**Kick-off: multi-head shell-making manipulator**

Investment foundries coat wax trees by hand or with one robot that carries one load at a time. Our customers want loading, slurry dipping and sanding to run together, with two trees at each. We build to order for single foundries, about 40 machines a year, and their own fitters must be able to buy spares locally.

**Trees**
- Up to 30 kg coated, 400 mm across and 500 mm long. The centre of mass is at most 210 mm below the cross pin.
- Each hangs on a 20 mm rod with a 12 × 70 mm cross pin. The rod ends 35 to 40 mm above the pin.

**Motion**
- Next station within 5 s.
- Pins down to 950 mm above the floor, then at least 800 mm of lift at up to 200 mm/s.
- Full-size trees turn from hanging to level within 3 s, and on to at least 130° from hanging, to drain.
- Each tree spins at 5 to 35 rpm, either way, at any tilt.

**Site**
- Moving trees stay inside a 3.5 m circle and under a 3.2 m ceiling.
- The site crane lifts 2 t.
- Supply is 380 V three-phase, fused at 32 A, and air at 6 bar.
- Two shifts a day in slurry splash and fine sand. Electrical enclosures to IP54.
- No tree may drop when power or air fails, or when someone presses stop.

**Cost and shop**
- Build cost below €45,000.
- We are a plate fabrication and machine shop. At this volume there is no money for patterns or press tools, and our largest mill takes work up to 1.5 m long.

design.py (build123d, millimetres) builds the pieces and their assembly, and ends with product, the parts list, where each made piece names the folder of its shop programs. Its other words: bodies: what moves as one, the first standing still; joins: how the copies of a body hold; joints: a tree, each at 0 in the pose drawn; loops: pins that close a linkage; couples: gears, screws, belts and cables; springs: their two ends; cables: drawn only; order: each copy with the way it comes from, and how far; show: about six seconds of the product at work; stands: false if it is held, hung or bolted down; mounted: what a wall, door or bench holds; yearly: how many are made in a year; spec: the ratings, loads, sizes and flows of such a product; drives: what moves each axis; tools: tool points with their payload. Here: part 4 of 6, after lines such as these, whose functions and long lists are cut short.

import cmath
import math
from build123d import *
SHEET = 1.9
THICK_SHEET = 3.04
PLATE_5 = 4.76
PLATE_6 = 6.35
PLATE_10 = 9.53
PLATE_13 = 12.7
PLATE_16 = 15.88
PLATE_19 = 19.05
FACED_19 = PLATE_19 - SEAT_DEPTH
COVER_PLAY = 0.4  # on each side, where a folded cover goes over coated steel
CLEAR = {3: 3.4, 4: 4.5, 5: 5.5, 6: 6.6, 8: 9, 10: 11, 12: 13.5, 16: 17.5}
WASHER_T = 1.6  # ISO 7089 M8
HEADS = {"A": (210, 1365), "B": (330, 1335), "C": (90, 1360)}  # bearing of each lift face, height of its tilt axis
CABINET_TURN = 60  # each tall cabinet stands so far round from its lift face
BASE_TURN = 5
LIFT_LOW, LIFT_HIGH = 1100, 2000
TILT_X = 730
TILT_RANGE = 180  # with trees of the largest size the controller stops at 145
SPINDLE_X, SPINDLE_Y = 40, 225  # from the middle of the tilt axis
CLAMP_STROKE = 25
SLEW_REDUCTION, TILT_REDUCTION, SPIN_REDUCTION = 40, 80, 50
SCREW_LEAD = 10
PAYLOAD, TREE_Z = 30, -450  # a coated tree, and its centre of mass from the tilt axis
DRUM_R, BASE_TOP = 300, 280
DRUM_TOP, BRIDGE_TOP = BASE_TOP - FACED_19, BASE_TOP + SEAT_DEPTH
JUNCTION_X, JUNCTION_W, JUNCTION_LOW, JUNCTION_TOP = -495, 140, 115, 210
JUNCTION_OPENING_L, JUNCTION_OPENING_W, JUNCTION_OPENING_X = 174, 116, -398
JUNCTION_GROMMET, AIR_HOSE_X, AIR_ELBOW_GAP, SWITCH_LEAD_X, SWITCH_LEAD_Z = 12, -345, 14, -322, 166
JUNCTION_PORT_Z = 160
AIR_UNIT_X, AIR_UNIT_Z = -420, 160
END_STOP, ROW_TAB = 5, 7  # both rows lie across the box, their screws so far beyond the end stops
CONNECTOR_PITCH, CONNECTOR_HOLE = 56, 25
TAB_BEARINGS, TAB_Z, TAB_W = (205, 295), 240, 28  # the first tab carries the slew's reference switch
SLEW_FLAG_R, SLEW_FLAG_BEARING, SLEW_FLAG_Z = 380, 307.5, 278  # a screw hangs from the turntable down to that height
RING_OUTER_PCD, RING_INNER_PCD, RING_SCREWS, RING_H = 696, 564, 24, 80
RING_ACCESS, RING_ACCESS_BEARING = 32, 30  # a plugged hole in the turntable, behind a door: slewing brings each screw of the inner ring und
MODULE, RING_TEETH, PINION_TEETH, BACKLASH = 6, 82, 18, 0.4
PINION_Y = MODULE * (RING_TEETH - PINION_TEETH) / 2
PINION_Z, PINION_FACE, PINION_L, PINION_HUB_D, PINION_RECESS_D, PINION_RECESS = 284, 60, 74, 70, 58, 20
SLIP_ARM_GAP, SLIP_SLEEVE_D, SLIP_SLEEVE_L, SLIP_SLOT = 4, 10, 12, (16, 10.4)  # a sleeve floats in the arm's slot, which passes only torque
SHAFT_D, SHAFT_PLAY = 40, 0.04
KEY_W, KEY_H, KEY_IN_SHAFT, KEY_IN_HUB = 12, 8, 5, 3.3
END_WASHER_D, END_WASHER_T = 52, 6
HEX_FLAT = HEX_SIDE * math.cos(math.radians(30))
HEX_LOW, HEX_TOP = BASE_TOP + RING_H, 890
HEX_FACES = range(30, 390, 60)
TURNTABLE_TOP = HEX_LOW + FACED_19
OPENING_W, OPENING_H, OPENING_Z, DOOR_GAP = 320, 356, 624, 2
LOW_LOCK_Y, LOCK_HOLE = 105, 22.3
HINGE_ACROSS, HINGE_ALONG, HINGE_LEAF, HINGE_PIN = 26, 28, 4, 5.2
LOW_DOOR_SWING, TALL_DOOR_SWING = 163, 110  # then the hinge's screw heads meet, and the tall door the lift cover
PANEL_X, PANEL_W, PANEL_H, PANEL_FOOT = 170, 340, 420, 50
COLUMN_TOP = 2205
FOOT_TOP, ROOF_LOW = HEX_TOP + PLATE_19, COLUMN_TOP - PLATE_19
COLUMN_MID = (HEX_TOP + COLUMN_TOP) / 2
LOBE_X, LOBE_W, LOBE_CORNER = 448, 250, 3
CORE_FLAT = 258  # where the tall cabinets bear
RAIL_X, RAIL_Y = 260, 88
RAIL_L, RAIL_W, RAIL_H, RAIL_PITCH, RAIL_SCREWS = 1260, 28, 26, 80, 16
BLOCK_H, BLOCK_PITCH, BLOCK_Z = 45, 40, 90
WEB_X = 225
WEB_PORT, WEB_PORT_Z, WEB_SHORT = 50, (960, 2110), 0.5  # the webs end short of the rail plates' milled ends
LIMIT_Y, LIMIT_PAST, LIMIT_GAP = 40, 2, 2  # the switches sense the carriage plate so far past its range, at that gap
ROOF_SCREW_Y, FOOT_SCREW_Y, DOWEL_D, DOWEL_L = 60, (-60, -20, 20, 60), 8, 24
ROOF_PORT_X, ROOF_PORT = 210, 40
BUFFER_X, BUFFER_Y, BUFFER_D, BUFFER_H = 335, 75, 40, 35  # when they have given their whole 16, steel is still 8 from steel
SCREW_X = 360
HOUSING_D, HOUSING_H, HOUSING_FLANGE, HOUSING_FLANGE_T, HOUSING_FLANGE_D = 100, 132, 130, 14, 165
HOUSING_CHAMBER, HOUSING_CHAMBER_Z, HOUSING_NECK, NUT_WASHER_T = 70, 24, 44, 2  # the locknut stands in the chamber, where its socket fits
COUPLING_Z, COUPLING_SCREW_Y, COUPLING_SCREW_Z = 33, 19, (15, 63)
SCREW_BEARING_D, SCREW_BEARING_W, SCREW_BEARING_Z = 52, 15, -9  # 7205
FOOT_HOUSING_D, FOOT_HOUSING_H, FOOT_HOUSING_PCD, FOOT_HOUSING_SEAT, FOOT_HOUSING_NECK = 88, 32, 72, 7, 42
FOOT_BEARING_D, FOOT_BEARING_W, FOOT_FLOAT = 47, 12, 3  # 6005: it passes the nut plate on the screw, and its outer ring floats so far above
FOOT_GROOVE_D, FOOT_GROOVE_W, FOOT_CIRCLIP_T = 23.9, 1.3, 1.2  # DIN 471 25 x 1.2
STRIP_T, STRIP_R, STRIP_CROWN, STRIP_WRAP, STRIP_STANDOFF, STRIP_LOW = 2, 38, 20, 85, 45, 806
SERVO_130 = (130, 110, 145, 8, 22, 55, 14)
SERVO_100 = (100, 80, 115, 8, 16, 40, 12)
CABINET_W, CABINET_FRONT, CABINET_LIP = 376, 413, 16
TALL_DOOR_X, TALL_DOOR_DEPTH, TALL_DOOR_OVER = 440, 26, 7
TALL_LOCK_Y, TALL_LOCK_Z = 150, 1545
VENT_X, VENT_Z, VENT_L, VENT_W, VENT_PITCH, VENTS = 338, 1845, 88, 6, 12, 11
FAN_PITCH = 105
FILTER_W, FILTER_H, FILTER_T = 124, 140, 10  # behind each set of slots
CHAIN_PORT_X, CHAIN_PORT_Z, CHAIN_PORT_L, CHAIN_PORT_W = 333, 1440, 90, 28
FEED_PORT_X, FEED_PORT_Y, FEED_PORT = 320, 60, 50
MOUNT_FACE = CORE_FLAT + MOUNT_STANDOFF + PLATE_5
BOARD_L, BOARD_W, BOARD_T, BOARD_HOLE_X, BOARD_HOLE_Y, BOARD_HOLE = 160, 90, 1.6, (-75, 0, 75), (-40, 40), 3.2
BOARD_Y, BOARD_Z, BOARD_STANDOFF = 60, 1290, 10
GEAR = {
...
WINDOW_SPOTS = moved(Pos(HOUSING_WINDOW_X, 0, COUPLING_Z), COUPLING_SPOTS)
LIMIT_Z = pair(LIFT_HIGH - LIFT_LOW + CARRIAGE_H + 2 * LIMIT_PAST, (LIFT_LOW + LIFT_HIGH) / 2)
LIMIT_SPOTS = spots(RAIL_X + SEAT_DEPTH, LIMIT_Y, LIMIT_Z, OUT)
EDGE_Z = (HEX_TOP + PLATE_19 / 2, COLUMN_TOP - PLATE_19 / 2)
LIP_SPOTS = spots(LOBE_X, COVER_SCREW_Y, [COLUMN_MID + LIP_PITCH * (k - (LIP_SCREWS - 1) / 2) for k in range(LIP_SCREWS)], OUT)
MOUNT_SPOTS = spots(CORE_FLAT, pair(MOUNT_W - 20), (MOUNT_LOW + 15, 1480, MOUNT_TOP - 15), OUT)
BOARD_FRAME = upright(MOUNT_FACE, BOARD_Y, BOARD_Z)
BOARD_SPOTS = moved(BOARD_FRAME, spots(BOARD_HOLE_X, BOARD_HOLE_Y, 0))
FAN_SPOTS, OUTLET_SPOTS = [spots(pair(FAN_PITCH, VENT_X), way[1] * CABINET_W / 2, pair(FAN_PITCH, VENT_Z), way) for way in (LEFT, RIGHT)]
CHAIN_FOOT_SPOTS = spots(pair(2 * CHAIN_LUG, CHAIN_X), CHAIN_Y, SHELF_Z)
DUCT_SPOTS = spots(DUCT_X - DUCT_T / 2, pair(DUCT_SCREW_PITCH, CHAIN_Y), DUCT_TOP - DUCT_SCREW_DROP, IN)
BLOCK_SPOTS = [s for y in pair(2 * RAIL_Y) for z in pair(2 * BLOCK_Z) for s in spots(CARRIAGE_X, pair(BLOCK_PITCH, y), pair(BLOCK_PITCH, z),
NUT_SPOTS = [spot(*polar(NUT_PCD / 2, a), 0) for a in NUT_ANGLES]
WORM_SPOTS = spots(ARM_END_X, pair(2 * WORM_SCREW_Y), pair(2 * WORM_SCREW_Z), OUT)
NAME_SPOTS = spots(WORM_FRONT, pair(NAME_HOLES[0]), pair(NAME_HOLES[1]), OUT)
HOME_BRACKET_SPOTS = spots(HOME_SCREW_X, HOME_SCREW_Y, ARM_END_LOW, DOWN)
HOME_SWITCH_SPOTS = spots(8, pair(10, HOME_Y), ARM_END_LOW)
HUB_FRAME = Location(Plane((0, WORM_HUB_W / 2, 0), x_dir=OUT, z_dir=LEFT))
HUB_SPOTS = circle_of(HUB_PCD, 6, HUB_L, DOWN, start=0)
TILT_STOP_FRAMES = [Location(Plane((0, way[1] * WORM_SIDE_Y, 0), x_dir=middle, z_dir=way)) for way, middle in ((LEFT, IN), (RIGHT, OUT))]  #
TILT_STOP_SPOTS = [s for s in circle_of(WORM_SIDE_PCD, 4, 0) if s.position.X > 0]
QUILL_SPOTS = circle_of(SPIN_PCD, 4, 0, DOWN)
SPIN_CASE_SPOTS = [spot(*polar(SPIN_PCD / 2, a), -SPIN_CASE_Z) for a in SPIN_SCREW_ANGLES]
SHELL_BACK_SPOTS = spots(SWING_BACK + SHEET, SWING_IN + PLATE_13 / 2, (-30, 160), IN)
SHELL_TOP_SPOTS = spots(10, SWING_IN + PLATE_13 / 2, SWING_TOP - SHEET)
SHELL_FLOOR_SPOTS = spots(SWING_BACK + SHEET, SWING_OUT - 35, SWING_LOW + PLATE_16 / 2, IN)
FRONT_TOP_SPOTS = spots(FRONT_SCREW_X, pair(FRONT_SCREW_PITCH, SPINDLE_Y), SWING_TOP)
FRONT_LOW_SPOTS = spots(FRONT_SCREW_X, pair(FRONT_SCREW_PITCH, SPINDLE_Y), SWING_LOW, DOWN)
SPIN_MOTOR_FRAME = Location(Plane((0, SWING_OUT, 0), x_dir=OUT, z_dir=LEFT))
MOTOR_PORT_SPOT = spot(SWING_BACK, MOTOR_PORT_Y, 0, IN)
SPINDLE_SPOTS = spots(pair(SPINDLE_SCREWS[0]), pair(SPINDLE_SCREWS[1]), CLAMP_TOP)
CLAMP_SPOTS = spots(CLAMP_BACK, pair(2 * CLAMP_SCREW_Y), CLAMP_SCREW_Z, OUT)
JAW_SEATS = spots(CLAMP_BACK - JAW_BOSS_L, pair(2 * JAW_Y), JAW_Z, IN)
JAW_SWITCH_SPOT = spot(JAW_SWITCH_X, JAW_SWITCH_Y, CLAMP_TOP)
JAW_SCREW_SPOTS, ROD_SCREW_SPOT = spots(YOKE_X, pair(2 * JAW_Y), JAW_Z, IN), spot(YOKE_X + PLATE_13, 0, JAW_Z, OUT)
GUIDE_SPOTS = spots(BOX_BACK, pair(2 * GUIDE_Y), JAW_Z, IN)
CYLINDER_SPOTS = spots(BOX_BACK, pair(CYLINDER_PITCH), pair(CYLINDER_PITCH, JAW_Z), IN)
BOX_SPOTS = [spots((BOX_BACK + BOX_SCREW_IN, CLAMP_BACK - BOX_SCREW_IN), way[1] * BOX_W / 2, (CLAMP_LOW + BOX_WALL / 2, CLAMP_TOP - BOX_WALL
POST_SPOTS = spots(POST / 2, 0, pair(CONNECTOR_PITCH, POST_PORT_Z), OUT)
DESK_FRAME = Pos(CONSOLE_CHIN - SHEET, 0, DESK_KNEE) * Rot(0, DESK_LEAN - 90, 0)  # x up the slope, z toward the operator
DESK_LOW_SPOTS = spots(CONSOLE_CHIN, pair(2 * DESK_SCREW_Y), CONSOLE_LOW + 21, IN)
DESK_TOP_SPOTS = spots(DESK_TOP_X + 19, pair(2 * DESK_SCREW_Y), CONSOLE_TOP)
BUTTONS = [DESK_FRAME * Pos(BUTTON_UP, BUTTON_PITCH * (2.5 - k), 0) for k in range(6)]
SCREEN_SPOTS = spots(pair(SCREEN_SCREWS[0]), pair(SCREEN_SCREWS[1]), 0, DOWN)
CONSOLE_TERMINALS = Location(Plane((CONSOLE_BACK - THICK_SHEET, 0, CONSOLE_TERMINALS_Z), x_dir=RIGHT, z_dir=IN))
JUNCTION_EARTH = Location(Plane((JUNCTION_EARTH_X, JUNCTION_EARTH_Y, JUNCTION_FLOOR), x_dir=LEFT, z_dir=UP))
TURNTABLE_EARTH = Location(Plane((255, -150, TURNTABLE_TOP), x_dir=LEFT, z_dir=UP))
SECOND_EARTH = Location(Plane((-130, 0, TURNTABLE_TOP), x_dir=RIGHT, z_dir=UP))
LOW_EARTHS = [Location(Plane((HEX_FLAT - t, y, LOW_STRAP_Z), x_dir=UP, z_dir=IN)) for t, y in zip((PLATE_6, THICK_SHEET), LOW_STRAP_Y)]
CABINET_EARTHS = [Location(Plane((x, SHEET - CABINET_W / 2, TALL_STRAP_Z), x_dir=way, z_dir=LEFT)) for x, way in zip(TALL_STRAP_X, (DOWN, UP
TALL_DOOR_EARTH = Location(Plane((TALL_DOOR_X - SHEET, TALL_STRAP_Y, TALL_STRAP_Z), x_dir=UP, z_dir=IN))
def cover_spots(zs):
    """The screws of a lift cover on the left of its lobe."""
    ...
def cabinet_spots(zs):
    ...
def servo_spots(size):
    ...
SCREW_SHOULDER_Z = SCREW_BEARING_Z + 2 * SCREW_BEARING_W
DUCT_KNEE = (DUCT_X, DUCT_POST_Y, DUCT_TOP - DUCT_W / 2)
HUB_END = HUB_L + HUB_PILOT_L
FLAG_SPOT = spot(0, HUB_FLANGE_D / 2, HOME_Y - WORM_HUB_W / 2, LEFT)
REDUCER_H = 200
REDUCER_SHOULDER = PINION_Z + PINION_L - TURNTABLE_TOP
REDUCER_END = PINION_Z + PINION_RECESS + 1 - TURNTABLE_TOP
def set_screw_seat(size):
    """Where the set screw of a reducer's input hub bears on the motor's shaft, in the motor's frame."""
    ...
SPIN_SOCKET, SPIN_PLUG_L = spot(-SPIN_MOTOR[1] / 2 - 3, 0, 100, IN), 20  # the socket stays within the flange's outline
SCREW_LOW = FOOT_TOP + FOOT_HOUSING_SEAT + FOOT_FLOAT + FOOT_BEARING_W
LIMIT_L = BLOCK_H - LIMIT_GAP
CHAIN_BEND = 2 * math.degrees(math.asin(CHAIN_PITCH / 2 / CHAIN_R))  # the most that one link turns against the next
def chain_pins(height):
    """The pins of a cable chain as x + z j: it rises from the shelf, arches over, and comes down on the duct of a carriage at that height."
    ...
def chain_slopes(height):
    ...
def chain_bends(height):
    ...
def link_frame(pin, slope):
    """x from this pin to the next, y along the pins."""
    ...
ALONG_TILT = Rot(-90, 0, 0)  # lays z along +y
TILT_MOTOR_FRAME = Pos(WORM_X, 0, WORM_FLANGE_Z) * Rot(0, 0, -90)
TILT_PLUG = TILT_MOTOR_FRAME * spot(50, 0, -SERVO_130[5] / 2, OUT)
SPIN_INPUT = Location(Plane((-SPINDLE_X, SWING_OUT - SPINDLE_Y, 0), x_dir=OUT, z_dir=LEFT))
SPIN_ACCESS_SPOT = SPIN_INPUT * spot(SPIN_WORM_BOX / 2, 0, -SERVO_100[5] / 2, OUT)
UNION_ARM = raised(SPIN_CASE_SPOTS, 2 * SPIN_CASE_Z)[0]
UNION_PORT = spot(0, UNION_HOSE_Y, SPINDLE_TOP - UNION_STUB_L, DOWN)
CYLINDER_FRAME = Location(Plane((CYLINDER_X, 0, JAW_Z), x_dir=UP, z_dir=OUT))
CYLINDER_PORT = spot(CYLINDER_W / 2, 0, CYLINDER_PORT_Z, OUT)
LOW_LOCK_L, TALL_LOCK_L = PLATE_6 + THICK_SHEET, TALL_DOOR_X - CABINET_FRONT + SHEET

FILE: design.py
def make_terminal_row(blocks, rail):
    """Blocks and two end stops on a rail of that width, which lies along y."""
    width = row_width(blocks)
    with BuildPart() as row:
        block(pair(rail), pair(width + 4 * ROW_TAB - 2), (0, 2))
        block(pair(rail + 8), pair(width), (2, 20))
        for y, (wide, length, height) in zip(row_places(blocks), blocks):
            block(pair(length), pair(wide - 0.2, y), (2, 0.75 * height))
            block(pair(0.6 * length), pair(wide - 0.2, y), (2, height))
            bore(spots(pair(0.8 * length), y, 0.75 * height), min(wide - 1, 6), 5)
        bore(raised(row_spots(blocks), 2), CLEAR[4], 2)
    return row.part


FAN_THREADS = spots(pair(FAN_PITCH), pair(FAN_PITCH), 0, DOWN)


def make_fan():
    with BuildPart() as fan:
        with BuildSketch():
            RectangleRounded(120, 120, 6)
            Circle(57, mode=Mode.SUBTRACT)
            Circle(22)
        extrude(amount=25)
        for a in (45, 135):
            with Locations(Rot(0, 0, a)):
                block(pair(118), pair(5), (0, 3))
                block(pair(124), pair(2), (25, 27))
        for d in range(24, 120, 15):  # finger guard
            revolve(turned((d, 25), (d + 3, 25), (d + 3, 27), (d, 27)), Axis.Z)
        with Locations(*[Rot(0, 0, a) * Pos(37, 0, 14) * Rot(30, 0, 0) for a in range(0, 360, 72)]):
            Box(34, 26, 1.5)
        bore(FAN_THREADS, 4, 12)
    return fan.part


def make_filter():
    with BuildPart() as frame:
        with BuildSketch():
            RectangleRounded(FILTER_W, FILTER_H, 4)
            Rectangle(VENT_L + 4, FILTER_H - 10, mode=Mode.SUBTRACT)
        extrude(amount=FILTER_T)
        for x in pair(30):
            block(pair(2, x), pair(FILTER_H - 6), (FILTER_T - 2, FILTER_T))
        bore(FAN_THREADS, CLEAR[4], FILTER_T)
    return frame.part


def make_conduit_connector():
    with BuildPart() as connector:
        with BuildSketch():
            RectangleRounded(CONNECTOR_PITCH + 16, 48, 8)
        extrude(amount=4)
        revolve(turned((0, 0), (42, 0), (42, 12), (46, 12), (46, 34), (0, 34)), Axis.Z)
        bore([spot(0, 0, 34)], 36.5, 20)
        bore([spot(0, 0, 34)], CONNECTOR_HOLE, 34)
        bore(spots(pair(CONNECTOR_PITCH), 0, 4), CLEAR[4], 4)
    return connector.part


def make_cable_gland():
    with BuildPart() as gland:
        for low, high in ((0, 7.2), (8.2, 19)):  # body and dome nut
            with BuildSketch(Plane.XY.offset(low)):
                RegularPolygon(15, 6, major_radius=False)
            extrude(amount=high - low)
        revolve(turned((0, -14), (24, -14), (25, -13), (25, 19), (29, 19), (27, 26), (19, 30), (0, 30)), Axis.Z)
        bore([spot(0, 0, 30)], 16, 44)
    return gland.part


def make_air_plug():
    with BuildPart() as plug:
        with BuildSketch():
            RegularPolygon(7, 6, major_radius=False)
        extrude(amount=20)
        revolve(turned((0, 20), (12, 20), (12, 28), (9.5, 29), (9.5, 32), (12, 33), (10, 40), (0, 40)), Axis.Z)
    return plug.part


def make_air_unit():
    """Filter, regulator with gauge, lubricator and non-return valve; the ports lie on y = 0."""
    with BuildPart() as unit:
        block(pair(126), (7, 25), (0, 4))
        block(pair(92), pair(36), (0, 56))
        for x, low in ((-23, 128), (23, 112)):
            with Locations(spot(x, -17, 34, RIGHT)):
                add(revolve(turned((0, 0), (42, 0), (42, 14), (38, 14), (38, low - 42), (24, low - 30), (9, low - 28), (9, low - 18), (0, low - 18)), Axis.Z, mode=Mode.PRIVATE))
        boss([spot(-23, 17, 34, LEFT)], 32, 30)
        boss([spot(23, 17, 34, LEFT)], 16, 18)
        boss([spot(-23, -8, 55)], 44, 24)
        bore([spot(-23, -8, 79)], 38, 2)
        boss([spot(-45, 0, 34, IN)], 16, 22)
        boss([spot(45, 0, 34, OUT)], 13, AIR_HOSE_X - AIR_UNIT_X - 45)  # push-in elbow at the outlet
        boss([spot(AIR_HOSE_X - AIR_UNIT_X, 0, AIR_ELBOW_GAP)], 15, 42 - AIR_ELBOW_GAP)
        bore(spots(pair(110), 15, 4), CLEAR[4], 4)
    return unit.part


# Console units

def make_touch_screen():
    with BuildPart() as screen:
        with BuildSketch():
            RectangleRounded(SCREEN_SCREWS[0] + 18, SCREEN_SCREWS[1] + 18, 8)
        extrude(amount=10)
        block(pair(150), pair(222), (9, 10), Mode.SUBTRACT)
        block(pair(SCREEN_CUT[0] - 4), pair(SCREEN_CUT[1] - 4), (-36, 0))
        bore(SCREEN_SPOTS, 4, 9.5)
    return screen.part


def make_button(mushroom=False):
    """For a hole of 22.3; the contacts lie within the thread's diameter."""
    head = [(18, 11), (18, 20), (40, 20), (40, 30), (30, 38), (0, 39)] if mushroom else [(24, 11), (24, 10), (22, 10), (22, 15), (0, 16)]
    with BuildPart() as button:
        revolve(turned((0, -14), (22, -14), (22, 0), (29.5, 0), (29.5, 10), (28, 11), *head), Axis.Z)
        block(pair(16), pair(14), (-46, -14))
    return button.part


def make_foot_switch():
    """Die-cast, with a guard; the cable leaves at x = 0, the foot comes from +x."""
    with BuildPart() as switch:
        with BuildSketch(across(43)) as side:
            Polygon((0, 0), (220, 0), (220, 96), (135, 100), (95, 54), (0, 54), align=None)
            fillet([v for v in side.vertices() if v.Y > 1], 12)
        extrude(amount=86)
        with BuildSketch(across(40)):
            Polygon((102, 6), (222, 6), (222, 91), (138, 95), (102, 54), align=None)
        extrude(amount=80, mode=Mode.SUBTRACT)
        block((-3, 90), pair(90), (32, 37))
        block((-3, 220), pair(90), (0, 6))
        boss(spots((16, 78), pair(64), 53), 10, 5)
        boss([spot(0, 0, 16, IN)], 18, 16)
        boss([spot(112, -41, 24, LEFT)], 8, 82)
    return switch.part


def make_pedal():
    with BuildPart() as pedal:
        with BuildSketch(across(39.5)):
            Polygon((104, 14), (210, 22), (210, 34), (104, 34), align=None)
        extrude(amount=79)
        bore([spot(112, 40, 24, LEFT)], 8.1, 80)
    return pedal.part


# Putting it together: every copy is placed by the step that fits it
# Screws and set screws go in with medium threadlocker. Frames are welded and coated before anything is screwed to them.

PLACES, BODIES, ORDER, JOINS, JOINTS, COUPLES, DRIVES, TOOLS, LOOPS, SPRINGS = {}, {"base": []}, [], [], [], [], [], [], [], []


class Bench:
    """A frame on one body, and the list of steps that the work there is entered in."""

    def __init__(self, frame, body, steps, name=None):
        self.frame, self.body, self.steps, self.name = frame, body, steps, name

    def at(self, place=HERE, body=None):
        return Bench(self.frame * place, body or self.body, self.steps)

    def aside(self, name, place=HERE, body=None):
        return Bench(self.frame * place, body or self.body, [], name)

    def point(self, p):
        return [round(v, 4) for v in (self.frame * Pos(*p)).position]

    def way(self, v):
        return [round(c, 6) for c in (self.frame * Pos(*v)).position - self.frame.position]

    def put(self, piece, place=HERE, body=None):
        PLACES.setdefault(piece, []).append(self.frame * place)
        name = f"{piece}-{len(PLACES[piece])}"
        BODIES.setdefault(body or self.body, []).append(name)
        return name

    def step(self, names, way=UP, travel=60, path=None):
        move = {"path": [self.way(v) for v in path]} if path else {"from": self.way(way), "travel": travel}
        self.steps.append({"put": list(names), **move} if self.steps else {"put": list(names)})
        return names

    def fit(self, piece, place=HERE, way=UP, travel=60, path=None, **joins):
        """One copy; weld=, press= or clamp= name what it is joined to."""
        name = self.step([self.put(piece, place)], way, travel, path)[0]
        for kind, others in joins.items():
            JOINS.extend([name, other, kind] for other in ([others] if isinstance(others, str) else others))
        return name

    def push(self, piece, places, travel=30, press=None, beyond=()):
        """Copies that each come in along their own z; beyond: the further moves of their way, from the place outward."""
        names, lots = [], {}
        for place in places:
            names.append(self.put(piece, place))
            lots.setdefault(tuple(round(c, 6) for c in Plane(place).z_dir), []).append(names[-1])
        for way, lot in lots.items():
            self.step(lot, way, travel, beyond and [[travel * c for c in way], *beyond])
        if press:
            JOINS.extend([name, press, "press"] for name in names)
        return names

    def screw(self, size, places, grip=0, beyond=(), kind="Screw"):
        return self.push(f"{kind} {size}", raised(places, grip), int(size.partition("x")[2]) + 2, beyond=beyond)

    def button(self, size, places, grip=0, beyond=()):
        return self.screw(size, places, grip, beyond, "Button screw")

    def stud(self, place, on, beyond=()):
        JOINS.append([on, *self.push("Weld stud", [place], 15, beyond=beyond), "weld"])

    def earth(self, place, beyond=()):
        """A toothed lock washer round the stud's flange bites into bare metal; on it a ring terminal under a serrated nut."""
        for piece, height in (("Lock washer", 0), ("Ring terminal", LOCK_WASHER_T), ("Flange nut", LOCK_WASHER_T + TERMINAL_T)):
            self.push(piece, raised([place], height), 15, beyond=beyond)

    def clip(self, clip, y, way):
        """A clip of a spindle's sleeve, on its spacer if it has one."""
        place, spacer = clip_spot(clip, y, way), clip[-1]
        if spacer:
            self.push(f"Spacer {spacer}", [place])
        self.push("Loop clip", raised([place], spacer))
        self.button("M5x35" if spacer else "M5x10", [place], spacer + CLIP_T)

    def take(self, group, way=UP, travel=60, path=None):
        self.steps.append({"group": group.name, "steps": group.steps})
        move = {"path": [self.way(v) for v in path]} if path else {"from": self.way(way), "travel": travel}
        self.steps.append({"put": [f"@{group.name}"], **move})

    def joint(self, name, kind, moves, at=(0, 0, 0), axis=UP, **more):
        JOINTS.append({"name": name, "type": kind, "on": self.body, "moves": moves, "at": self.point(at), "axis": self.way(axis), **more})

    def servo(self, kind, size, place, rotor_body, screws, set_screw=None):
        """Puts a motor on its flange, with its keyed shaft in the hub below."""
        face = self.at(place)
        motor = face.step([face.put(f"{kind} motor"), face.put(f"{kind} motor rotor", body=rotor_body)], UP, size[5] + 10)
        face.screw(screws, servo_spots(size), size[6])
        if set_screw:
            face.at(body=rotor_body).push(f"Set screw {set_screw}", raised([set_screw_seat(size)], int(set_screw.partition("x")[2])), 110)
        face.joint(rotor_body, "hinge", rotor_body)
        return motor

    def run(self, points, r):
        """The points of a cable along a line whose corners are rounded to r."""
        line = [Vector(*p) for p in points]
        ways = [(b - a).normalized() for a, b in zip(line, line[1:])]
        stations = [(line[0], ways[0])]
        for corner, a, b in zip(line[1:-1], ways, ways[1:]):
            cut = r * math.tan(math.radians(a.get_angle(b)) / 2)
            stations += [(corner - a * cut, a), (corner + b * cut, b)]
        stations.append((line[-1], ways[-1]))
        return [self.station(p, w) for k, (p, w) in enumerate(stations) if k == 0 or (p - stations[k - 1][0]).length > 1]

    def station(self, p, way):
        return [self.body, self.point(p), self.way(Vector(*way).normalized())]

    def seen_from(self, other, p):
        """A point of this bench in the frame of the other."""
        return tuple((other.frame.inverse() * self.frame * Pos(*p)).position)


def mirrored(places, side):
    """The spots of the left swing housing, for the left (1) or the right (-1) one."""
    return [spot(p.position.X, side * p.position.Y, p.position.Z, (w.X, side * w.Y, w.Z)) for p in places for w in [Plane(p).z_dir]]


def geared(follows, drive, ratio, between):
    COUPLES.append({"follows": follows, "drive": drive, "ratio": ratio, "between": list(between), "unit": True})


def mount_gear(bench, gear, x):
    for name, y, z in gear:
        bench.fit(name, upright(x, y, z), OUT, 150)
    bench.screw("M4x6", gear_spots(gear, x), 2)


def fit_lock(leaf, kind, place, sheet, barrel, beyond=()):
    """A quarter turn of the handle lifts the cam from behind the frame."""
    door = leaf.at(place)
    handle = door.at(body=f"lock of {leaf.body}")
    lock = door.step([door.put(f"{kind} lock"), handle.put(f"{kind} lock handle")], UP, barrel + 10)
    door.fit("Lock nut M22", Pos(0, 0, -sheet) * FLIP, path=[(0, 0, -barrel - 35), *beyond])
    handle.fit("Lock cam", Pos(0, 0, -barrel), path=[(0, 0, -35), *beyond])
    handle.button("M5x8", [spot(0, 0, -barrel, DOWN)], 3, [(0, 0, -25), *beyond])
    door.joint(handle.body, "hinge", handle.body, range=[0, 90], holds_by=lock)


def fit_hinges(face, door, hinges, swing, screws, beyond=()):
    for hinge in hinges:
        leaves = face.at(hinge)
        leaves.step([leaves.put("Hinge fixed leaf"), leaves.put("Hinge door leaf", body=door)], UP, 20)
    face.button(screws, hinge_spots(hinges, -1), HINGE_LEAF, beyond)
    face.at(body=door).button(screws, hinge_spots(hinges, 1), HINGE_LEAF, beyond)
    leaves.joint(door, "hinge", door, (0, 0, HINGE_PIN), RIGHT, range=[0, swing], after={f"lock of {door}": 90})


def build_base(base):
    floor = base.fit("Floor plate")
    drum = base.fit("Drum", weld=floor)  # plates are joined by MAG fillets, studs by capacitor discharge
    for bearing in range(45, 360, 90):
        base.fit("Gusset", Rot(0, 0, bearing) * Pos(0, 0, PLATE_16), travel=260, weld=[floor, drum])
    flange = base.fit("Base flange", weld=drum)
    box = base.fit("Junction box", way=IN, weld=drum)
    end = base.fit("Junction end", way=IN, weld=box)
    rim = base.fit("Junction rim", way=IN, travel=220, weld=[drum, box, end])
    for bearing in TAB_BEARINGS:
        base.at(Rot(0, 0, bearing)).fit("Switch tab", way=OUT, weld=drum)
    base.stud(JUNCTION_EARTH, box, [(0, 0, 100)])
    base.push("Cable bush 50", [spot(0, 0, DRUM_TOP, DOWN)], press=flange, beyond=[(160, 0, 0), (0, 0, 100)])
    base.fit("Access cover", way=RIGHT)
    base.button("M5x12", ACCESS_SPOTS, SHEET)
    base.earth(JUNCTION_EARTH, [(0, 0, 100)])
    base.fit("Cable gland", MAINS_SPOT, LEFT)
    base.fit("Gland locknut", MAINS_SPOT * Pos(0, 0, -PLATE_5) * FLIP, path=[(0, -20, 0), (0, 0, 100)])
    for piece, place in zip(("Hose grommet", "Lead grommet"), GROMMET_SPOTS):
        base.push(piece, [place], 20, box, [(0, 0, 100)])
    for piece, (place, _) in JUNCTION_ROWS.items():
        base.fit(piece, place, travel=110)
    base.screw("M4x6", JUNCTION_TERMINAL_SPOTS, 2)
    base.fit("Conduit connector", Location(Plane((JUNCTION_X, 0, JUNCTION_PORT_Z), x_dir=LEFT, z_dir=IN)), IN)
    base.button("M4x8", JUNCTION_END_SPOTS, 4)
    base.fit("Junction gasket", Pos(JUNCTION_OPENING_X, 0, JUNCTION_TOP + THICK_SHEET), travel=20, glue=rim)
    base.fit("Junction lid", path=[(0, 0, 25), (-250, 0, 0)])
    base.button("M4x8", JUNCTION_LID_SPOTS, COVER_PLAY + SHEET)
    base.fit("Air unit", Location(Plane((AIR_UNIT_X, -JUNCTION_W / 2, AIR_UNIT_Z), x_dir=OUT, z_dir=RIGHT)), RIGHT)
    base.button("M4x8", AIR_UNIT_SPOTS, 4)
    base.fit("Air plug", AIR_PLUG)
    tab = base.at(Rot(0, 0, TAB_BEARINGS[0]))
    tab.push("Limit switch", [SLEW_SWITCH], 50)
    tab.push("Lock nut M12", [TAB_SPOT], 40)
    top = Pos(0, 0, BASE_TOP)
    ring = base.step([base.put("Slewing ring inner", top), base.put("Slewing ring outer", Rot(0, 0, -BASE_TURN) * top, "column")])
    base.screw("M16x70", RING_INNER_SPOTS, 52)
    base.joint("slew", "hinge", "column", (0, 0, BASE_TOP + RING_H / 2))
    return ring[0]


def build_lower_cabinet(base, column, ring):
    shell = column.aside("lower cabinet")
    table = shell.fit("Turntable")
    first = shell.fit("Lower wall", way=(*polar(1, 60), 0), travel=450, weld=table)
    second = shell.fit("Lower wall", Rot(0, 0, 180), (*polar(1, 240), 0), 450, weld=[table, first])
    for bearing in HEX_FACES:
        shell.fit("Door stop", Rot(0, 0, bearing), travel=480, weld=[wall for wall, middle in ((first, 60), (second, 240)) if (bearing - middle + 90) % 360 <= 180])
        shell.at(Rot(0, 0, bearing)).stud(LOW_EARTHS[0], first if bearing in (30, 90, 150) else second, [(0, 0, 450)])
    shell.at(PANEL_FRAME).stud(TURNTABLE_EARTH, table, [(0, 0, 520)])
    shell.stud(SECOND_EARTH, table, [(0, 0, 520)])
    shell.fit("Deck", weld=[first, second])
    for bearing in HEX_FACES:
        shell.at(Rot(0, 0, bearing)).fit("Door gasket", upright(HEX_FLAT - PLATE_6, 0, OPENING_Z), OUT, glue=f"Door stop-{HEX_FACES.index(bearing) + 1}")
    column.take(shell, travel=200)
    column.at(Rot(0, 0, RING_ACCESS_BEARING)).push("Hole plug 32", [spot(RING_INNER_PCD / 2, 0, TURNTABLE_TOP)], 120, table, [(170, 0, 0)])
    column.push("Nut M8", [SLEW_FLAG_SPOT])
    column.screw("M8x90", [SLEW_FLAG_SPOT], HEX_LOW - SLEW_FLAG_Z - 8)
    for place in RING_OUTER_SPOTS:  # each comes in by the nearest door opening
        face = column.at(Rot(0, 0, math.degrees(math.atan2(place.position.Y, place.position.X)) // 60 * 60 + 30))
        x, y, z = column.seen_from(face, place.position)
        face.screw("M16x40", [spot(x, y, z)], FACED_19, [(0, 0, 100), (0, -y, 0), (150, 0, 0)])
    panel = column.aside("control panel", PANEL_FRAME)
    panel.fit("Control panel")
    mount_gear(panel, PANEL_GEAR, PANEL_X)
    panel.fit("Dump valve", DUMP_VALVE_FRAME, IN, 100)
    panel.screw("M4x6", DUMP_VALVE_SPOTS, 2)
    column.at(PANEL_FRAME).take(panel, path=[(-100, 0, 0), (0, 0, 550)])
    column.at(PANEL_FRAME).screw("M8x16", PANEL_FOOT_SPOTS, PLATE_5)
    column.at(PANEL_FRAME).earth(TURNTABLE_EARTH, [(0, 0, 100), (0, 50, 0), (200, 0, 0)])
    column.earth(SECOND_EARTH, [(0, 0, 520)])
    bridge = Pos(0, 0, BRIDGE_TOP)
    base.step([base.put("Slip ring core", bridge), base.put("Slip ring housing", Rot(0, 0, -BASE_TURN) * bridge, "column")], travel=620)
    base.screw("M8x25", SLIP_RING_SPOTS, 10, [(0, 0, 600)])
    column.fit("Slip ring arm", travel=520)
    column.screw("M8x16", SLIP_ARM_FOOT, THICK_SHEET)
    column.push("Spacer 12", SLIP_ARM_HEAD, 20)
    column.screw("M6x20", SLIP_ARM_HEAD, SLIP_SLEEVE_L)

    drive = column.aside("slew drive", Pos(0, PINION_Y, TURNTABLE_TOP))
    shaft = drive.at(Rot(0, 0, 90), "slew pinion")
    _, output, sun = drive.step([drive.put("Slew reducer"), shaft.put("Slew reducer output"), drive.put("Slew reducer input", Rot(0, 0, 45), "slew rotor")])
    shaft.fit("Key 12x8x50", key_seat(SHAFT_D / 2 - KEY_IN_SHAFT, (REDUCER_END + REDUCER_SHOULDER) / 2), OUT, 20, press=output)
    pinion = shaft.fit("Slew pinion", Pos(0, 0, PINION_Z - TURNTABLE_TOP), DOWN, 80)
    seat = spot(0, 0, REDUCER_END - 1, DOWN)
    shaft.push("End washer", [seat])
    shaft.screw("M12x30", [seat], END_WASHER_T)
    drive.joint("slew pinion", "hinge", "slew pinion")
    motor = drive.servo("Slew", SERVO_130, Pos(0, 0, REDUCER_H) * Rot(0, 0, 45), "slew rotor", "M8x30", "M6x10")
    column.take(drive, path=[(0, 0, 250), (0, -100, 0), (0, 0, 400)])
    for place in REDUCER_SPOTS:
        column.screw("M10x30", [place], 15, [(0, 0, 80), (math.copysign(40, place.position.X), 0, 0), (0, 330, 0)])
    COUPLES.append({"follows": "slew pinion", "drive": "slew", "ratio": -RING_TEETH / PINION_TEETH, "between": [pinion, ring]})
    geared("slew rotor", "slew pinion", SLEW_REDUCTION, (sun, output))
    DRIVES.append({"joint": "slew", "by": motor, "rated": 1100, "peak": 2700, "speed": 36, "brake": True})  # 7.2 N m x 182 x 0.9

    for number, bearing in enumerate(HEX_FACES, 1):
        face = column.at(Rot(0, 0, bearing))
        face.earth(LOW_EARTHS[0], [(0, 80, 0), (100, 0, 0)])
        leaf = face.aside(f"lower door leaf {number}", body=f"lower door {number}")
        door = leaf.fit("Lower door")
        leaf.stud(LOW_EARTHS[1], door)
        leaf.push("Clinch nut", [s * Pos(0, 0, -THICK_SHEET) * FLIP for s in hinge_spots(LOW_HINGES, 1)], 10, door)
        leaf.earth(LOW_EARTHS[1])
        face.take(leaf, OUT)
        through_deck = [(0, 215, 0), (0, 0, -150), (0, 150, 0)]
        fit_lock(face.at(body=leaf.body), "Lower", upright(HEX_FLAT, LOW_LOCK_Y, OPENING_Z), THICK_SHEET, LOW_LOCK_L, through_deck)
        fit_hinges(face, leaf.body, LOW_HINGES, LOW_DOOR_SWING, "M5x10")


def build_column(column):
    """Rail plates and webs are welded into a tube, whose seats and ends are then milled; foot and roof are screwed to it."""
    frame = column.aside("column frame")
    lifts = [frame.at(place) for place in at_lifts([HERE])]
    plates, webs = [lifts[0].fit("Rail plate")], []
    for lift, following in zip(lifts, lifts[1:]):
        webs.append(lift.fit("Web", Rot(0, 0, CABINET_TURN), travel=1300, weld=plates[-1]))
        plates.append(following.fit("Rail plate", way=OUT, weld=webs[-1]))
    webs.append(lifts[-1].fit("Web", Rot(0, 0, CABINET_TURN), travel=1300, weld=[plates[-1], plates[0]]))
    for lift, plate in zip(lifts, plates):
        lift.push("Dowel pin", raised(DOWEL_SPOTS, -DOWEL_L / 2), press=plate)
    frame.fit("Column foot", way=DOWN)
    frame.screw("M10x40", at_lifts(FOOT_SPOTS), PLATE_19)
    column.take(frame)
    column.screw("M12x35", COLUMN_SPOTS, PLATE_19)
    for face, web in zip(CABINETS.values(), webs):
        for z in WEB_PORT_Z:
            face.fit("Port collar", upright(WEB_X, 0, z), OUT, glue=web)


def build_lift(lift, head, height):
    """Rails, carriage and ball screw, before the roof goes on."""
    carriage, turning = lift.at(Pos(0, 0, height), f"carriage {head}"), f"screw {head}"
    for y in pair(2 * RAIL_Y):
        lift.fit("Rail", Pos(RAIL_X, y, COLUMN_MID), OUT)
    lift.screw("M8x30", RAIL_SPOTS, RAIL_H - 12)
    lift.push("Limit switch", spots(RAIL_X, LIMIT_Y, LIMIT_Z, OUT), 40)
    lift.push("Lock nut M12", LIMIT_SPOTS, 50)
    lift.push("Buffer", spots(BUFFER_X, pair(2 * BUFFER_Y), FOOT_TOP))
    housing = lift.fit("Foot housing", Pos(SCREW_X, 0, FOOT_TOP))
    lift.screw("M6x45", FOOT_HOUSING_SPOTS, FOOT_HOUSING_H)
    for z, turn in zip(pair(2 * BLOCK_Z), (FLIP, HERE)):  # the grease nipples point away from the carriage
        carriage.step([carriage.put("Rail block", Pos(RAIL_X, y, z) * turn) for y in pair(2 * RAIL_Y)], UP, COLUMN_TOP + 50 - height - z)

    arm = carriage.aside(f"arm {head}")
    plate = arm.fit("Carriage plate")
    nut_plate = arm.fit("Nut plate", way=OUT, weld=plate)
    for z in pair(CARRIAGE_H - PLATE_13, -PLATE_13 / 2):
        for y in pair(2 * BUFFER_Y):
            arm.fit("Stop pad", Pos(ARM_ROOT_X, y, z), OUT, weld=plate)
    sides = [arm.fit("Arm side", Pos(0, y, 0), (0, y, 0), weld=[plate, nut_plate]) for y in pair(ARM_INSIDE + PLATE_10)]
    arm.fit("Arm end", way=OUT, weld=sides)
    top = arm.fit("Arm top", weld=sides)
    post = arm.fit("Duct post", weld=top)
    duct = arm.fit("Duct arm", weld=post)
    arm.push("Duct plug", [Location(Plane((DUCT_X, DUCT_END, DUCT_KNEE[2]), x_dir=OUT, z_dir=LEFT))], press=duct)
    arm.push("Duct guard", [upright(DUCT_X + DUCT_T / 2, DUCT_OUTLET_Y, DUCT_KNEE[2])], press=duct)
    for side, way in zip(sides, (RIGHT, LEFT)):
        face = way[1] * (ARM_INSIDE / 2 + PLATE_10)
        arm.push("Cable bush 40", [spot(ARM_PORT_X, face, ARM_PORT_Z, way)], press=side)
        arm.clip(ARM_CLIP, face, way)
        arm.button("M5x8", [spot(ARM_SCREW_X, face, ARM_SCREW_Z, way)])
    carriage.take(arm, OUT)
    for side in (-1, 1):
        carriage.screw("M8x20", [s for s in BLOCK_SPOTS if side * s.position.Y > 0], FACED_19 - CARRIAGE_SINK, [(10, 0, 0), (0, side * 70, 0), (300, 0, 0)])

    spindle = lift.aside(f"ball screw {head}", Pos(SCREW_X, 0, 0))  # seal, bearing and circlip go on at the bench
    screw, nut = spindle.step([spindle.put("Ball screw", body=turning), spindle.put("Ball nut", Pos(0, 0, height + NUT_TOP), carriage.body)])
    spindle.fit("Foot seal", Pos(0, 0, FOOT_TOP + FOOT_HOUSING_H - 1) * FLIP, DOWN, press=housing)
    low = Pos(0, 0, SCREW_LOW - FOOT_BEARING_W)
    _, inner = spindle.step([spindle.put("Floating bearing outer", low), spindle.put("Floating bearing inner", low, turning)], DOWN)
    JOINS.append([inner, screw, "press"])
    spindle.at(body=turning).fit("Shaft circlip", low * Pos(0, 0, -FOOT_CIRCLIP_T), DOWN, 20)
    lift.take(spindle, UP, 1400)
    carriage.screw("M8x30", moved(Pos(SCREW_X, 0, NUT_TOP), NUT_SPOTS), 12)
    lift.joint(f"lift {head}", "slide", carriage.body, (RAIL_X + BLOCK_H, 0, height), range=[LIFT_LOW - height, LIFT_HIGH - height])
    geared(turning, f"lift {head}", -360 / SCREW_LEAD, (screw, nut))
    return screw


def finish_lift(lift, head, screw):
    top, turning = lift.at(Pos(SCREW_X, 0, COLUMN_TOP)), f"screw {head}"
    lift.screw("M10x40", ROOF_SPOTS, PLATE_19)
    lift.push("Buffer", spots(BUFFER_X, pair(2 * BUFFER_Y), ROOF_LOW, DOWN))
    lift.push("Roof grommet", [Pos(ROOF_PORT_X, 0, COLUMN_TOP) * Rot(0, 0, 90)], press="Roof-1")
    cartridge = top.aside(f"thrust cartridge {head}")
    housing = cartridge.fit("Motor housing")
    for z in (SCREW_BEARING_Z + SCREW_BEARING_W, SCREW_BEARING_Z):
        cartridge.step([cartridge.put("Thrust bearing outer", Pos(0, 0, z)), cartridge.put("Thrust bearing inner", Pos(0, 0, z), turning)], DOWN)
    cartridge.fit("Circlip", Pos(0, 0, SCREW_BEARING_Z - 2), DOWN, 20)
    top.take(cartridge, travel=100)
    top.screw("M8x35", HOUSING_SPOTS, PLATE_19, [(170, 0, 0)])
    top.at(body=turning).fit("Support washer", Pos(0, 0, SCREW_SHOULDER_Z), travel=120)
    top.at(body=turning).fit("Locknut KM5", Pos(0, 0, SCREW_SHOULDER_Z + NUT_WASHER_T), travel=120)
    hubs = top.at(Pos(0, 0, COUPLING_Z), turning)
    coupling = hubs.fit("Coupling", travel=110, clamp=screw)
    motor = top.servo("Lift", SERVO_130, Pos(0, 0, HOUSING_H), turning, "M8x25")
    hubs.push("Screw M6x20", raised(COUPLING_SPOTS, 8), 70)
    top.push("Hole plug", WINDOW_SPOTS, press=housing)
    JOINS.append([coupling, motor[1], "clamp"])
    DRIVES.append({"joint": f"lift {head}", "by": motor, "rated": 5400, "peak": 14000, "speed": 250, "brake": True})  # 9.55 N m on a lead of 10
    for place, way in ((HERE, LEFT), (Pos(0, 0, 2 * COLUMN_MID) * FLIP, RIGHT)):
        cover = lift.aside(f"lift cover {head} {'left' if way == LEFT else 'right'}", place)
        for piece in ("Lift cover", "Cover lip", "Lip bar"):
            cover.fit(piece, way=IN, travel=20)
        cover.button("M4x8", LIP_SPOTS, SHEET)
        lift.take(cover, way, 80)
        lift.button("M5x10", moved(place, cover_spots(EDGE_Z)), SHEET)
    lift.fit("Dust strip", travel=COLUMN_TOP - STRIP_LOW + 50)
    for z, way in zip(EDGE_Z, (DOWN, UP)):
        lift.fit("Spacer 45", spot(LOBE_X, 0, z, OUT), way, 120)
    posts = spots(LOBE_X + STRIP_STANDOFF, 0, EDGE_Z, OUT)
    lift.push("Spacer 2", posts)
    lift.push("Washer M8", raised(posts, STRIP_T))
    lift.button("M8x60", posts, STRIP_T + WASHER_T)

def build_clamp(spindle, name):
    """Built aside and bolted under the spindle's flange, where a spanner reaches it from the side; the jaws stand shut."""
    clamp = spindle.aside(f"clamp {name}")
    body = clamp.fit("Clamp body")
    clamp.push("Jaw wiper", raised(JAW_SEATS, -JAW_BUSH_L - JAW_WIPER_L), press=body)
    clamp.push("Jaw bush", raised(JAW_SEATS, -JAW_BUSH_L), press=body)
    drive = clamp.aside(f"cylinder box {name}")
    box = drive.fit("Cylinder box")
    slide = drive.aside(f"jaws {name}", body=f"jaw {name}")
    slide.fit("Jaw yoke")
    slide.push("Jaw", [Location(Plane((YOKE_X + PLATE_13 - YOKE_GROOVE_DEPTH, y, JAW_Z), x_dir=DOWN, z_dir=OUT)) for y in pair(2 * JAW_Y)])
    slide.screw("M6x12", JAW_SCREW_SPOTS, -YOKE_SCREW_SINK)
    drive.take(slide, path=[(-62, 0, 0), (0, 120, 0)])
    piped = drive.aside(f"cylinder {name}", CYLINDER_FRAME)
    cylinder = piped.step([piped.put("Clamp cylinder"), piped.put("Clamp cylinder rod", body=slide.body)])
    piped.push("Air fitting", [CYLINDER_PORT])
    drive.take(piped, path=[(0, 0, -24), (0, 100, 0)])
    drive.button("M8x25", CYLINDER_SPOTS)
    drive.at(body=slide.body).push("Screw M10x20", [ROD_SCREW_SPOT], 80)
    for y in pair(2 * GUIDE_Y):
        spring = drive.fit("Clamp spring", upright(CYLINDER_X, y, JAW_Z), (0, y / GUIDE_Y, 0), 30)
        SPRINGS.append({"copy": spring, "from": [drive.body, drive.point((CYLINDER_X, y, JAW_Z))], "to": [slide.body, drive.point((YOKE_X, y, JAW_Z))]})
    drive.push("Guide pin", raised(GUIDE_SPOTS, -GUIDE_L), GUIDE_L + 5, box)
    drive.push("Cable bush 10", [spot(HOSE_X, 0, CLAMP_TOP)], press=box)
    drive.fit("Limit switch", JAW_SWITCH, travel=70)
    drive.push("Lock nut M12", [JAW_SWITCH_SPOT])
    clamp.take(drive, IN, 80)
    clamp.screw("M6x60", CLAMP_SPOTS, CLAMP_FRONT - CLAMP_BACK - CLAMP_SINK)
    for places, y, way in zip(BOX_SPOTS, (0, -BOX_W - SHEET), (LEFT, RIGHT)):
        clamp.fit("Box cover", Pos(0, y, 0), way)
        clamp.button("M4x10", places, SHEET)
    spindle.take(clamp, DOWN)
    for side in (-1, 1):
        spindle.push("Hex bolt M6x16", raised([s for s in SPINDLE_SPOTS if side * s.position.Y > 0], SPINDLE_FLANGE_T), 16.5, beyond=[(0, side * 80, 0)])
    spindle.joint(f"clamp {name}", "slide", slide.body, (CLAMP_BACK - JAW_BOSS_L + JAW_BUSH_L / 2, 0, JAW_Z), IN, range=[0, CLAMP_STROKE])
    DRIVES.append({"joint": f"clamp {name}", "by": cylinder, "rated": 550, "peak": 700, "speed": 50})  # opening, at 6 and at 7 bar, less the springs
    TOOLS.append({"on": body, "at": spindle.point((0, 0, TREE_Z)), "payload_kg": PAYLOAD})


def build_swing(swing, name, side, tilt_shaft):
    outward, turn = (0, side, 0), HERE if side > 0 else FLIP
    frame = swing.aside(f"swing frame {name}")
    cheek = frame.fit("Cheek", Pos(0, 0 if side > 0 else -SWING_IN - CHEEK_IN, 0))
    frame.fit("Swing floor", HERE if side > 0 else Pos(0, 0, SWING_LOW + SWING_FLOOR_TOP) * FLIP, outward, weld=cheek)
    hub = frame.at(turn * HUB_FRAME)
    hub.fit("Hub", way=DOWN)
    hub.screw("M8x25", HUB_SPOTS, HUB_FLANGE_T)
    if side > 0:
        hub.push("Nut M6", [FLAG_SPOT])
        hub.screw("M6x25", [FLAG_SPOT], FLAG_OUT)
    frame.push("Cable bush 40", mirrored([spot(SWING_PORT_X, SWING_IN, SWING_PORT_Z, RIGHT)], side), press=cheek)
    for clip in CHEEK_CLIPS:
        frame.clip(clip, side * SWING_IN, (0, -side, 0))
    swing.fit("Key 12x8x50", ALONG_TILT * key_seat(SHAFT_D / 2 - KEY_IN_SHAFT, side * HUB_KEY_Y), OUT, press=tilt_shaft)
    swing.take(frame, outward, 100)
    end = spot(0, side * (WORM_HUB_W / 2 + HUB_END), 0, outward)
    swing.push("End washer", [end])
    swing.screw("M12x30", [end], END_WASHER_T)

    axis = swing.at(Pos(SPINDLE_X, side * SPINDLE_Y, 0))
    spindle = axis.at(body=f"spindle {name}")
    low, high = spot(0, 0, TAPER_LOW + TAPER_W, DOWN), spot(0, 0, TAPER_HIGH - TAPER_W)
    quill = axis.aside(f"spindle housing {name}")
    housing = quill.fit("Spindle housing")
    cup, cone = quill.step([quill.put("Spindle bearing cup", low), quill.put("Spindle bearing cone", low, spindle.body)], DOWN)
    quill.fit("Spindle seal", Pos(0, 0, SPINDLE_SEAL_Z), DOWN, press=housing)
    axis.take(quill)
    axis.screw("M8x30", moved(Pos(0, 0, SWING_LOW), QUILL_SPOTS))
    stem = spindle.aside(f"spindle shaft {name}")
    shaft = stem.fit("Spindle")
    stem.fit("V-ring", Pos(0, 0, SPINDLE_SEAL_Z - V_RING_FITTED), travel=180, press=shaft)
    stem.push("Spindle grommet", [Location(Plane((-SPINDLE_SHANK / 2, 0, SPINDLE_PORT_Z), x_dir=LEFT, z_dir=IN))], press=shaft)
    axis.take(stem, DOWN, 180)
    upper_cup, _ = axis.step([axis.put("Spindle bearing cup", high), axis.put("Spindle bearing cone", high, spindle.body)], UP, 130)
    JOINS.extend([[cup, housing, "press"], [upper_cup, housing, "press"], [cone, shaft, "press"]])
    spindle.fit("Locknut KM5", Pos(0, 0, TAPER_HIGH), travel=110)
    spindle.fit("Key 6x6x50", key_seat(SPINDLE_DRIVE_D / 2 - SPINDLE_KEY_DEPTH, SPINDLE_KEY_Z), OUT, press=shaft)
    rotor = f"spin rotor {name}"
    reducer, wheel, worm = axis.step([axis.put("Spin reducer", turn), spindle.put("Spin wheel", turn), axis.put("Spin worm", turn * SPIN_INPUT, rotor)], UP, 100)
    axis.screw("M8x90", SPIN_CASE_SPOTS[1:], 2 * SPIN_CASE_Z)
    union = axis.aside(f"rotary union {name}")  # the hose is pushed into its fitting, and goes down the spindle with the lead
    union.step([union.put("Rotary union"), union.put("Rotary union rotor", body=spindle.body)])
    union.at(body=spindle.body).push("Union fitting", [UNION_PORT])
    axis.take(union)
    axis.screw("M8x90", [UNION_ARM], 6)
    axis.joint(f"spin {name}", "hinge", spindle.body, (0, 0, (TAPER_LOW + TAPER_HIGH) / 2))

    motor = swing.servo("Spin", SERVO_100, turn * SPIN_MOTOR_FRAME, rotor, "M8x25", "M5x4")
    axis.push("Hole plug 7", [turn * SPIN_ACCESS_SPOT], press=reducer)
    skin = swing.aside(f"shell {name}")
    shell = skin.fit("Left shell" if side > 0 else "Right shell")
    skin.push("Clinch nut", mirrored(moved(Pos(0, 0, -SHEET), [s * FLIP for s in FRONT_TOP_SPOTS]), side), 10, shell)
    skin.push("Motor grommet", mirrored([MOTOR_PORT_SPOT], side), press=shell)
    skin.fit("Shell gasket", turn * SPIN_MOTOR_FRAME * Pos(0, 0, -SHEET) * FLIP, (0, -side, 0), 160, glue=shell)
    swing.take(skin, outward, 330)
    swing.button("M5x10", mirrored(SHELL_BACK_SPOTS + SHELL_FLOOR_SPOTS + SHELL_TOP_SPOTS, side), SHEET)
    swing.push("Spin plug", [turn * SPIN_MOTOR_FRAME * SPIN_SOCKET], press=motor[0])
    swing.fit("Front cover", Pos(0, (side - 1) * SPINDLE_Y, 0), OUT)
    swing.button("M5x10", mirrored(FRONT_TOP_SPOTS + FRONT_LOW_SPOTS, side), COVER_PLAY + SHEET)
    geared(rotor, f"spin {name}", SPIN_REDUCTION, (worm, wheel))
    DRIVES.append({"joint": f"spin {name}", "by": motor, "rated": 39, "peak": 78, "speed": 240})  # what the reducer bears
    build_clamp(spindle, name)


def build_head(carriage, head):
    bench = carriage.aside(f"head {head}", Pos(TILT_X, 0, 0))
    swing, rotor = bench.at(body=f"swing {head}"), f"tilt rotor {head}"
    unit = [bench.put("Tilt reducer"), swing.put("Tilt wheel", ALONG_TILT), bench.put("Tilt worm", TILT_MOTOR_FRAME, rotor)]
    for way in (LEFT, RIGHT):
        seat = spot(0, -55 * way[1], 0, way)
        unit += [bench.put("Tilt bearing cup", seat), swing.put("Tilt bearing cone", seat), bench.put("Tilt seal", seat * Pos(0, 0, -11))]
    bench.step(unit)
    for frame in TILT_STOP_FRAMES:
        bench.at(frame).fit("Tilt stop")
        bench.at(frame).screw("M10x30", TILT_STOP_SPOTS, PLATE_16)
    keyed = swing.aside(f"tilt shaft {head}", ALONG_TILT)
    shaft = keyed.fit("Tilt shaft")
    keyed.fit("Key 12x8x100", key_seat(SHAFT_D / 2 - KEY_IN_SHAFT, 0), OUT, press=shaft)
    swing.take(keyed, LEFT, 240)
    for number, side in ((1, -1), (2, 1)):
        build_swing(swing, f"{head}{number}", side, shaft)
    home = bench.aside(f"home switch {head}")
    home.fit("Home bracket")
    home.fit("Home switch")
    home.screw("M3x20", HOME_SWITCH_SPOTS, 15)
    bench.take(home, DOWN)
    bench.screw("M6x12", HOME_BRACKET_SPOTS, PLATE_5)
    motor = bench.servo("Tilt", SERVO_130, TILT_MOTOR_FRAME, rotor, "M8x25", "M6x8")
    bench.push("Hole plug", [TILT_PLUG], press=unit[0])
    bench.joint(f"tilt {head}", "hinge", swing.body, axis=RIGHT, range=[0, TILT_RANGE])
    geared(rotor, f"tilt {head}", TILT_REDUCTION, (unit[2], unit[1]))
    DRIVES.append({"joint": f"tilt {head}", "by": motor, "rated": 365, "peak": 730, "speed": 45, "brake": True})  # what the reducer bears; 9.55 N m x 80 x 0.55 is 420
    carriage.take(bench, OUT, 100)
    for side in (-1, 1):
        carriage.screw("M10x30", [s for s in WORM_SPOTS if side * s.position.Y > 0], WORM_FOOT_T, [(0, side * 350, 0)])
    front = carriage.at(Pos(TILT_X, 0, 0))
    front.push("Spacer 20", NAME_SPOTS)
    front.fit("Name plate", way=OUT)
    front.button("M5x35", NAME_SPOTS, NAME_STANDOFF + SHEET)


def build_cabinet(face, head):
    box = face.aside(f"cabinet {head}")
    shell = box.fit("Cabinet")
    floor = box.fit("Cabinet floor", way=DOWN, weld=shell)
    box.fit("Cabinet top", weld=shell)
    box.fit("Chain shelf", way=RIGHT, weld=shell)
    for place in CABINET_EARTHS:
        box.stud(place, shell, [(0, 30, 0), (150, 0, 0)])
    for standoff in [box.put("Clinch standoff", s) for s in MOUNT_SPOTS]:
        box.step([standoff], IN, 20)
        JOINS.append([standoff, shell, "press"])
    box.push("Clinch nut", [s * Pos(0, 0, -SHEET) * FLIP for s in hinge_spots(TALL_HINGES, -1)], 30, shell, [(100, 0, 0)])
    box.push("Cable bush 50", spots(CORE_FLAT + SHEET, 0, WEB_PORT_Z, OUT), press=shell)
    box.push("Cable bush 50", [spot(FEED_PORT_X, FEED_PORT_Y, HEX_TOP + SHEET)], press=floor)
    box.push("Chain grommet", [Location(Plane((CHAIN_PORT_X, -CABINET_W / 2, CHAIN_PORT_Z), x_dir=OUT, z_dir=RIGHT))], press=shell)
    for place in CABINET_EARTHS:
        box.earth(place, [(0, 30, 0), (150, 0, 0)])
    box.fit("Mounting plate", way=OUT, travel=160)
    box.screw("M6x12", MOUNT_SPOTS, MOUNT_FACE - CORE_FLAT)
    inlet, outlet = [box.at(Location(Plane((VENT_X, way[1] * (SHEET - CABINET_W / 2), VENT_Z), x_dir=OUT, z_dir=way))) for way in (RIGHT, LEFT)]
    by_door = [(0, 0, 30), (160, 0, 0)]
    inlet.fit("Filter", path=by_door)
    inlet.fit("Fan", Pos(0, 0, FILTER_T), path=by_door)
    box.button("M4x20", FAN_SPOTS)
    outlet.fit("Filter", path=by_door)
    box.button("M4x16", OUTLET_SPOTS)
    outlet.push("Nut M4", spots(pair(FAN_PITCH), pair(FAN_PITCH), FILTER_T), 30, beyond=by_door[1:])
    mount_gear(box, CABINET_GEAR, MOUNT_FACE)
    box.push("Board standoff", BOARD_SPOTS)
    box.fit("Output board", BOARD_FRAME * Pos(0, 0, BOARD_STANDOFF), OUT, 150)
    box.screw("M3x8", BOARD_SPOTS, BOARD_STANDOFF + BOARD_T)
    face.take(box, path=[(0, 0, 6), (200, 0, 0)])
    face.screw("M6x12", cabinet_spots(EDGE_Z), SHEET)
    leaf = face.aside(f"door of cabinet {head}", body=f"tall door {head}")
    door = leaf.fit("Tall door")
    leaf.stud(TALL_DOOR_EARTH, door)
    leaf.push("Clinch nut", [s * Pos(0, 0, -SHEET) * FLIP for s in hinge_spots(TALL_HINGES, 1)], 10, door)
    leaf.earth(TALL_DOOR_EARTH)
    leaf.fit("Tall gasket", upright(TALL_DOOR_X - SHEET, 0, COLUMN_MID) * FLIP, IN, glue=door)
    fit_lock(leaf, "Tall", upright(TALL_DOOR_X, TALL_LOCK_Y, TALL_LOCK_Z), SHEET, TALL_LOCK_L)
    face.take(leaf, path=[(0, -13, 0), (80, 0, 0)])
    fit_hinges(face, leaf.body, TALL_HINGES, TALL_DOOR_SWING, "M5x8", [(0, -10, 0), (120, 0, 0)])


def build_chain(head):
    """Each link turns on the one before it, and the last one on the carriage."""
    lift, carriage, height = LIFTS[head], CARRIAGES[head], HEADS[head][1]
    pins, before = chain_pins(height), lift
    chain = lift.aside(f"cable chain {head}")
    chain.fit("Chain foot")
    for link, pin, bend in zip(CHAINS[head], pins, chain_bends(height)):
        chain.steps.append({"put": [link.put("Chain link")], "in_place": "opened"})  # its side plates spring over the pins of the link before
        lift.at(body=before.body).joint(link.body, "hinge", link.body, (pin.real, CHAIN_Y, pin.imag), LEFT, limp=True, range=[-bend - CHAIN_PLAY, CHAIN_BEND - bend + CHAIN_PLAY])
        before = link
    LOOPS.append({"between": [before.body, carriage.body], "at": before.point((CHAIN_PITCH, 0, 0)), "axis": before.way(LEFT)})
    chain.steps.append({"put": [carriage.put("Chain head")], "in_place": "opened"})  # snaps in likewise
    lift.take(chain, travel=100)
    lift.button("M4x8", CHAIN_FOOT_SPOTS, 4, [(0, 44, 0), (*polar(300, CABINET_TURN), 0)])
    carriage.button("M4x8", DUCT_SPOTS, 4, [(0, 100, 0), (100, 0, 0)])


def build_console(console):
    foot = console.fit("Console foot")
    post = console.fit("Console post", weld=foot)
    shell = console.fit("Console shell", weld=post)
    for y in pair(CONSOLE_W - SHEET):
        console.fit("Console side", Pos(0, y, 0), (0, y, 0), weld=shell)
    studs = moved(CONSOLE_TERMINALS, spots(0, pair(GEAR["Console terminals"][1] + 2 * GEAR_TAB), 0))
    for place in studs:
        console.stud(place, shell, [(-220, 0, 0)])
    console.push("Clinch nut", [s * Pos(0, 0, -THICK_SHEET) * FLIP for s in DESK_LOW_SPOTS], 10, shell, [(0, 0, 60), (-150, 0, 0)])
    console.push("Cable bush 40", [spot(0, 0, CONSOLE_LOW + THICK_SHEET)], 50, shell, [(-160, 0, 0)])
    console.fit("Console terminals", CONSOLE_TERMINALS, IN, 220)
    console.push("Flange nut", raised(studs, 2), 220)
    console.push("Cable bush 20", [spot(POST / 2, 0, PEDAL_PORT_Z, OUT)], press=post)
    console.fit("Conduit connector", Location(Plane((POST / 2, 0, POST_PORT_Z), x_dir=UP, z_dir=OUT)), OUT)
    console.button("M4x8", POST_SPOTS, 4)
    front = console.aside("console desk")
    desk = front.fit("Console desk")
    front.push("Clinch nut", [s * Pos(0, 0, -THICK_SHEET - SHEET) * FLIP for s in DESK_TOP_SPOTS], 10, desk)
    screen = front.at(DESK_FRAME * Pos(SCREEN_UP, 0, 0))
    screen.fit("Touch screen")
    screen.button("M4x10", SCREEN_SPOTS, SHEET)
    front.push("Push button", BUTTONS[:4] + BUTTONS[5:], 60)
    front.push("Stop button", BUTTONS[4:5], 60)
    front.push("Button ring", [b * Pos(0, 0, -SHEET) * FLIP for b in BUTTONS], 50)
    console.take(front, IN, 160)
    console.button("M5x8", DESK_LOW_SPOTS, SHEET)
    console.button("M5x8", DESK_TOP_SPOTS)


AIR_PLUG = Location(Plane((-680, -270, 7), x_dir=(2, -1, 0), z_dir=(-1, -2, 0)))
SLEW_SWITCH = spot(SLEW_FLAG_R, 0, SLEW_FLAG_Z - LIMIT_GAP - LIMIT_L)
JAW_SWITCH = spot(JAW_SWITCH_X, JAW_SWITCH_Y, JAW_Z + YOKE_H / 2 + LIMIT_GAP + LIMIT_L, DOWN)
SITE = Bench(HERE, "base", ORDER)
BASE, COLUMN = SITE.at(Rot(0, 0, BASE_TURN)), SITE.at(body="column")
CONSOLE = SITE.at(Pos(*CONSOLE_AT, 0) * Rot(0, 0, CONSOLE_TURN))
PEDALS = [SITE.at(Pos(*PEDALS_AT, 0) * Rot(0, 0, PEDALS_TURN) * Pos(0, y, 0)) for y in pair(PEDAL_PITCH)]
LIFTS = {head: COLUMN.at(Rot(0, 0, bearing)) for head, (bearing, _) in HEADS.items()}
CARRIAGES = {head: LIFTS[head].at(Pos(0, 0, height), f"carriage {head}") for head, (_, height) in HEADS.items()}
CABINETS = {head: lift.at(Rot(0, 0, CABINET_TURN)) for head, lift in LIFTS.items()}
CHAINS = {
    head: [LIFTS[head].at(link_frame(pin, slope), f"chain link {head}{k}") for k, (pin, slope) in enumerate(zip(chain_pins(height), chain_slopes(height)), 1)]
    for head, (_, height) in HEADS.items()
}


def build_all():
    build_lower_cabinet(BASE, COLUMN, build_base(BASE))
    build_column(COLUMN)
    screws = [build_lift(LIFTS[head], head, height) for head, (_, height) in HEADS.items()]
    COLUMN.fit("Roof", travel=100)
    COLUMN.push("Lifting plug", LIFTING_SPOTS)
    for (head, (_, height)), screw in zip(HEADS.items(), screws):
        finish_lift(LIFTS[head], head, screw)
    for head in HEADS:
        build_cabinet(CABINETS[head], head)
        build_chain(head)
    for head in HEADS:
        build_head(CARRIAGES[head], head)
    stand = CONSOLE.aside("console")
    build_console(stand)
    CONSOLE.take(stand)
    for pedal in PEDALS:
        pedal.step([pedal.put("Foot switch"), pedal.put("Foot switch pedal")])


build_all()


# Cables and hoses

CABLES = []


def cable(d, through, finish="black rubber"):
    CABLES.append({"d": d, "finish": finish, "through": through})


def lay(d, bench, points, finish="black rubber"):
    cable(d, bench.run(points, 4 * d), finish)


HOSE, GREY, EARTH, CONDUIT = "blue plastic", "grey plastic", "#8fb22a plastic", "#5c5a56 paint"
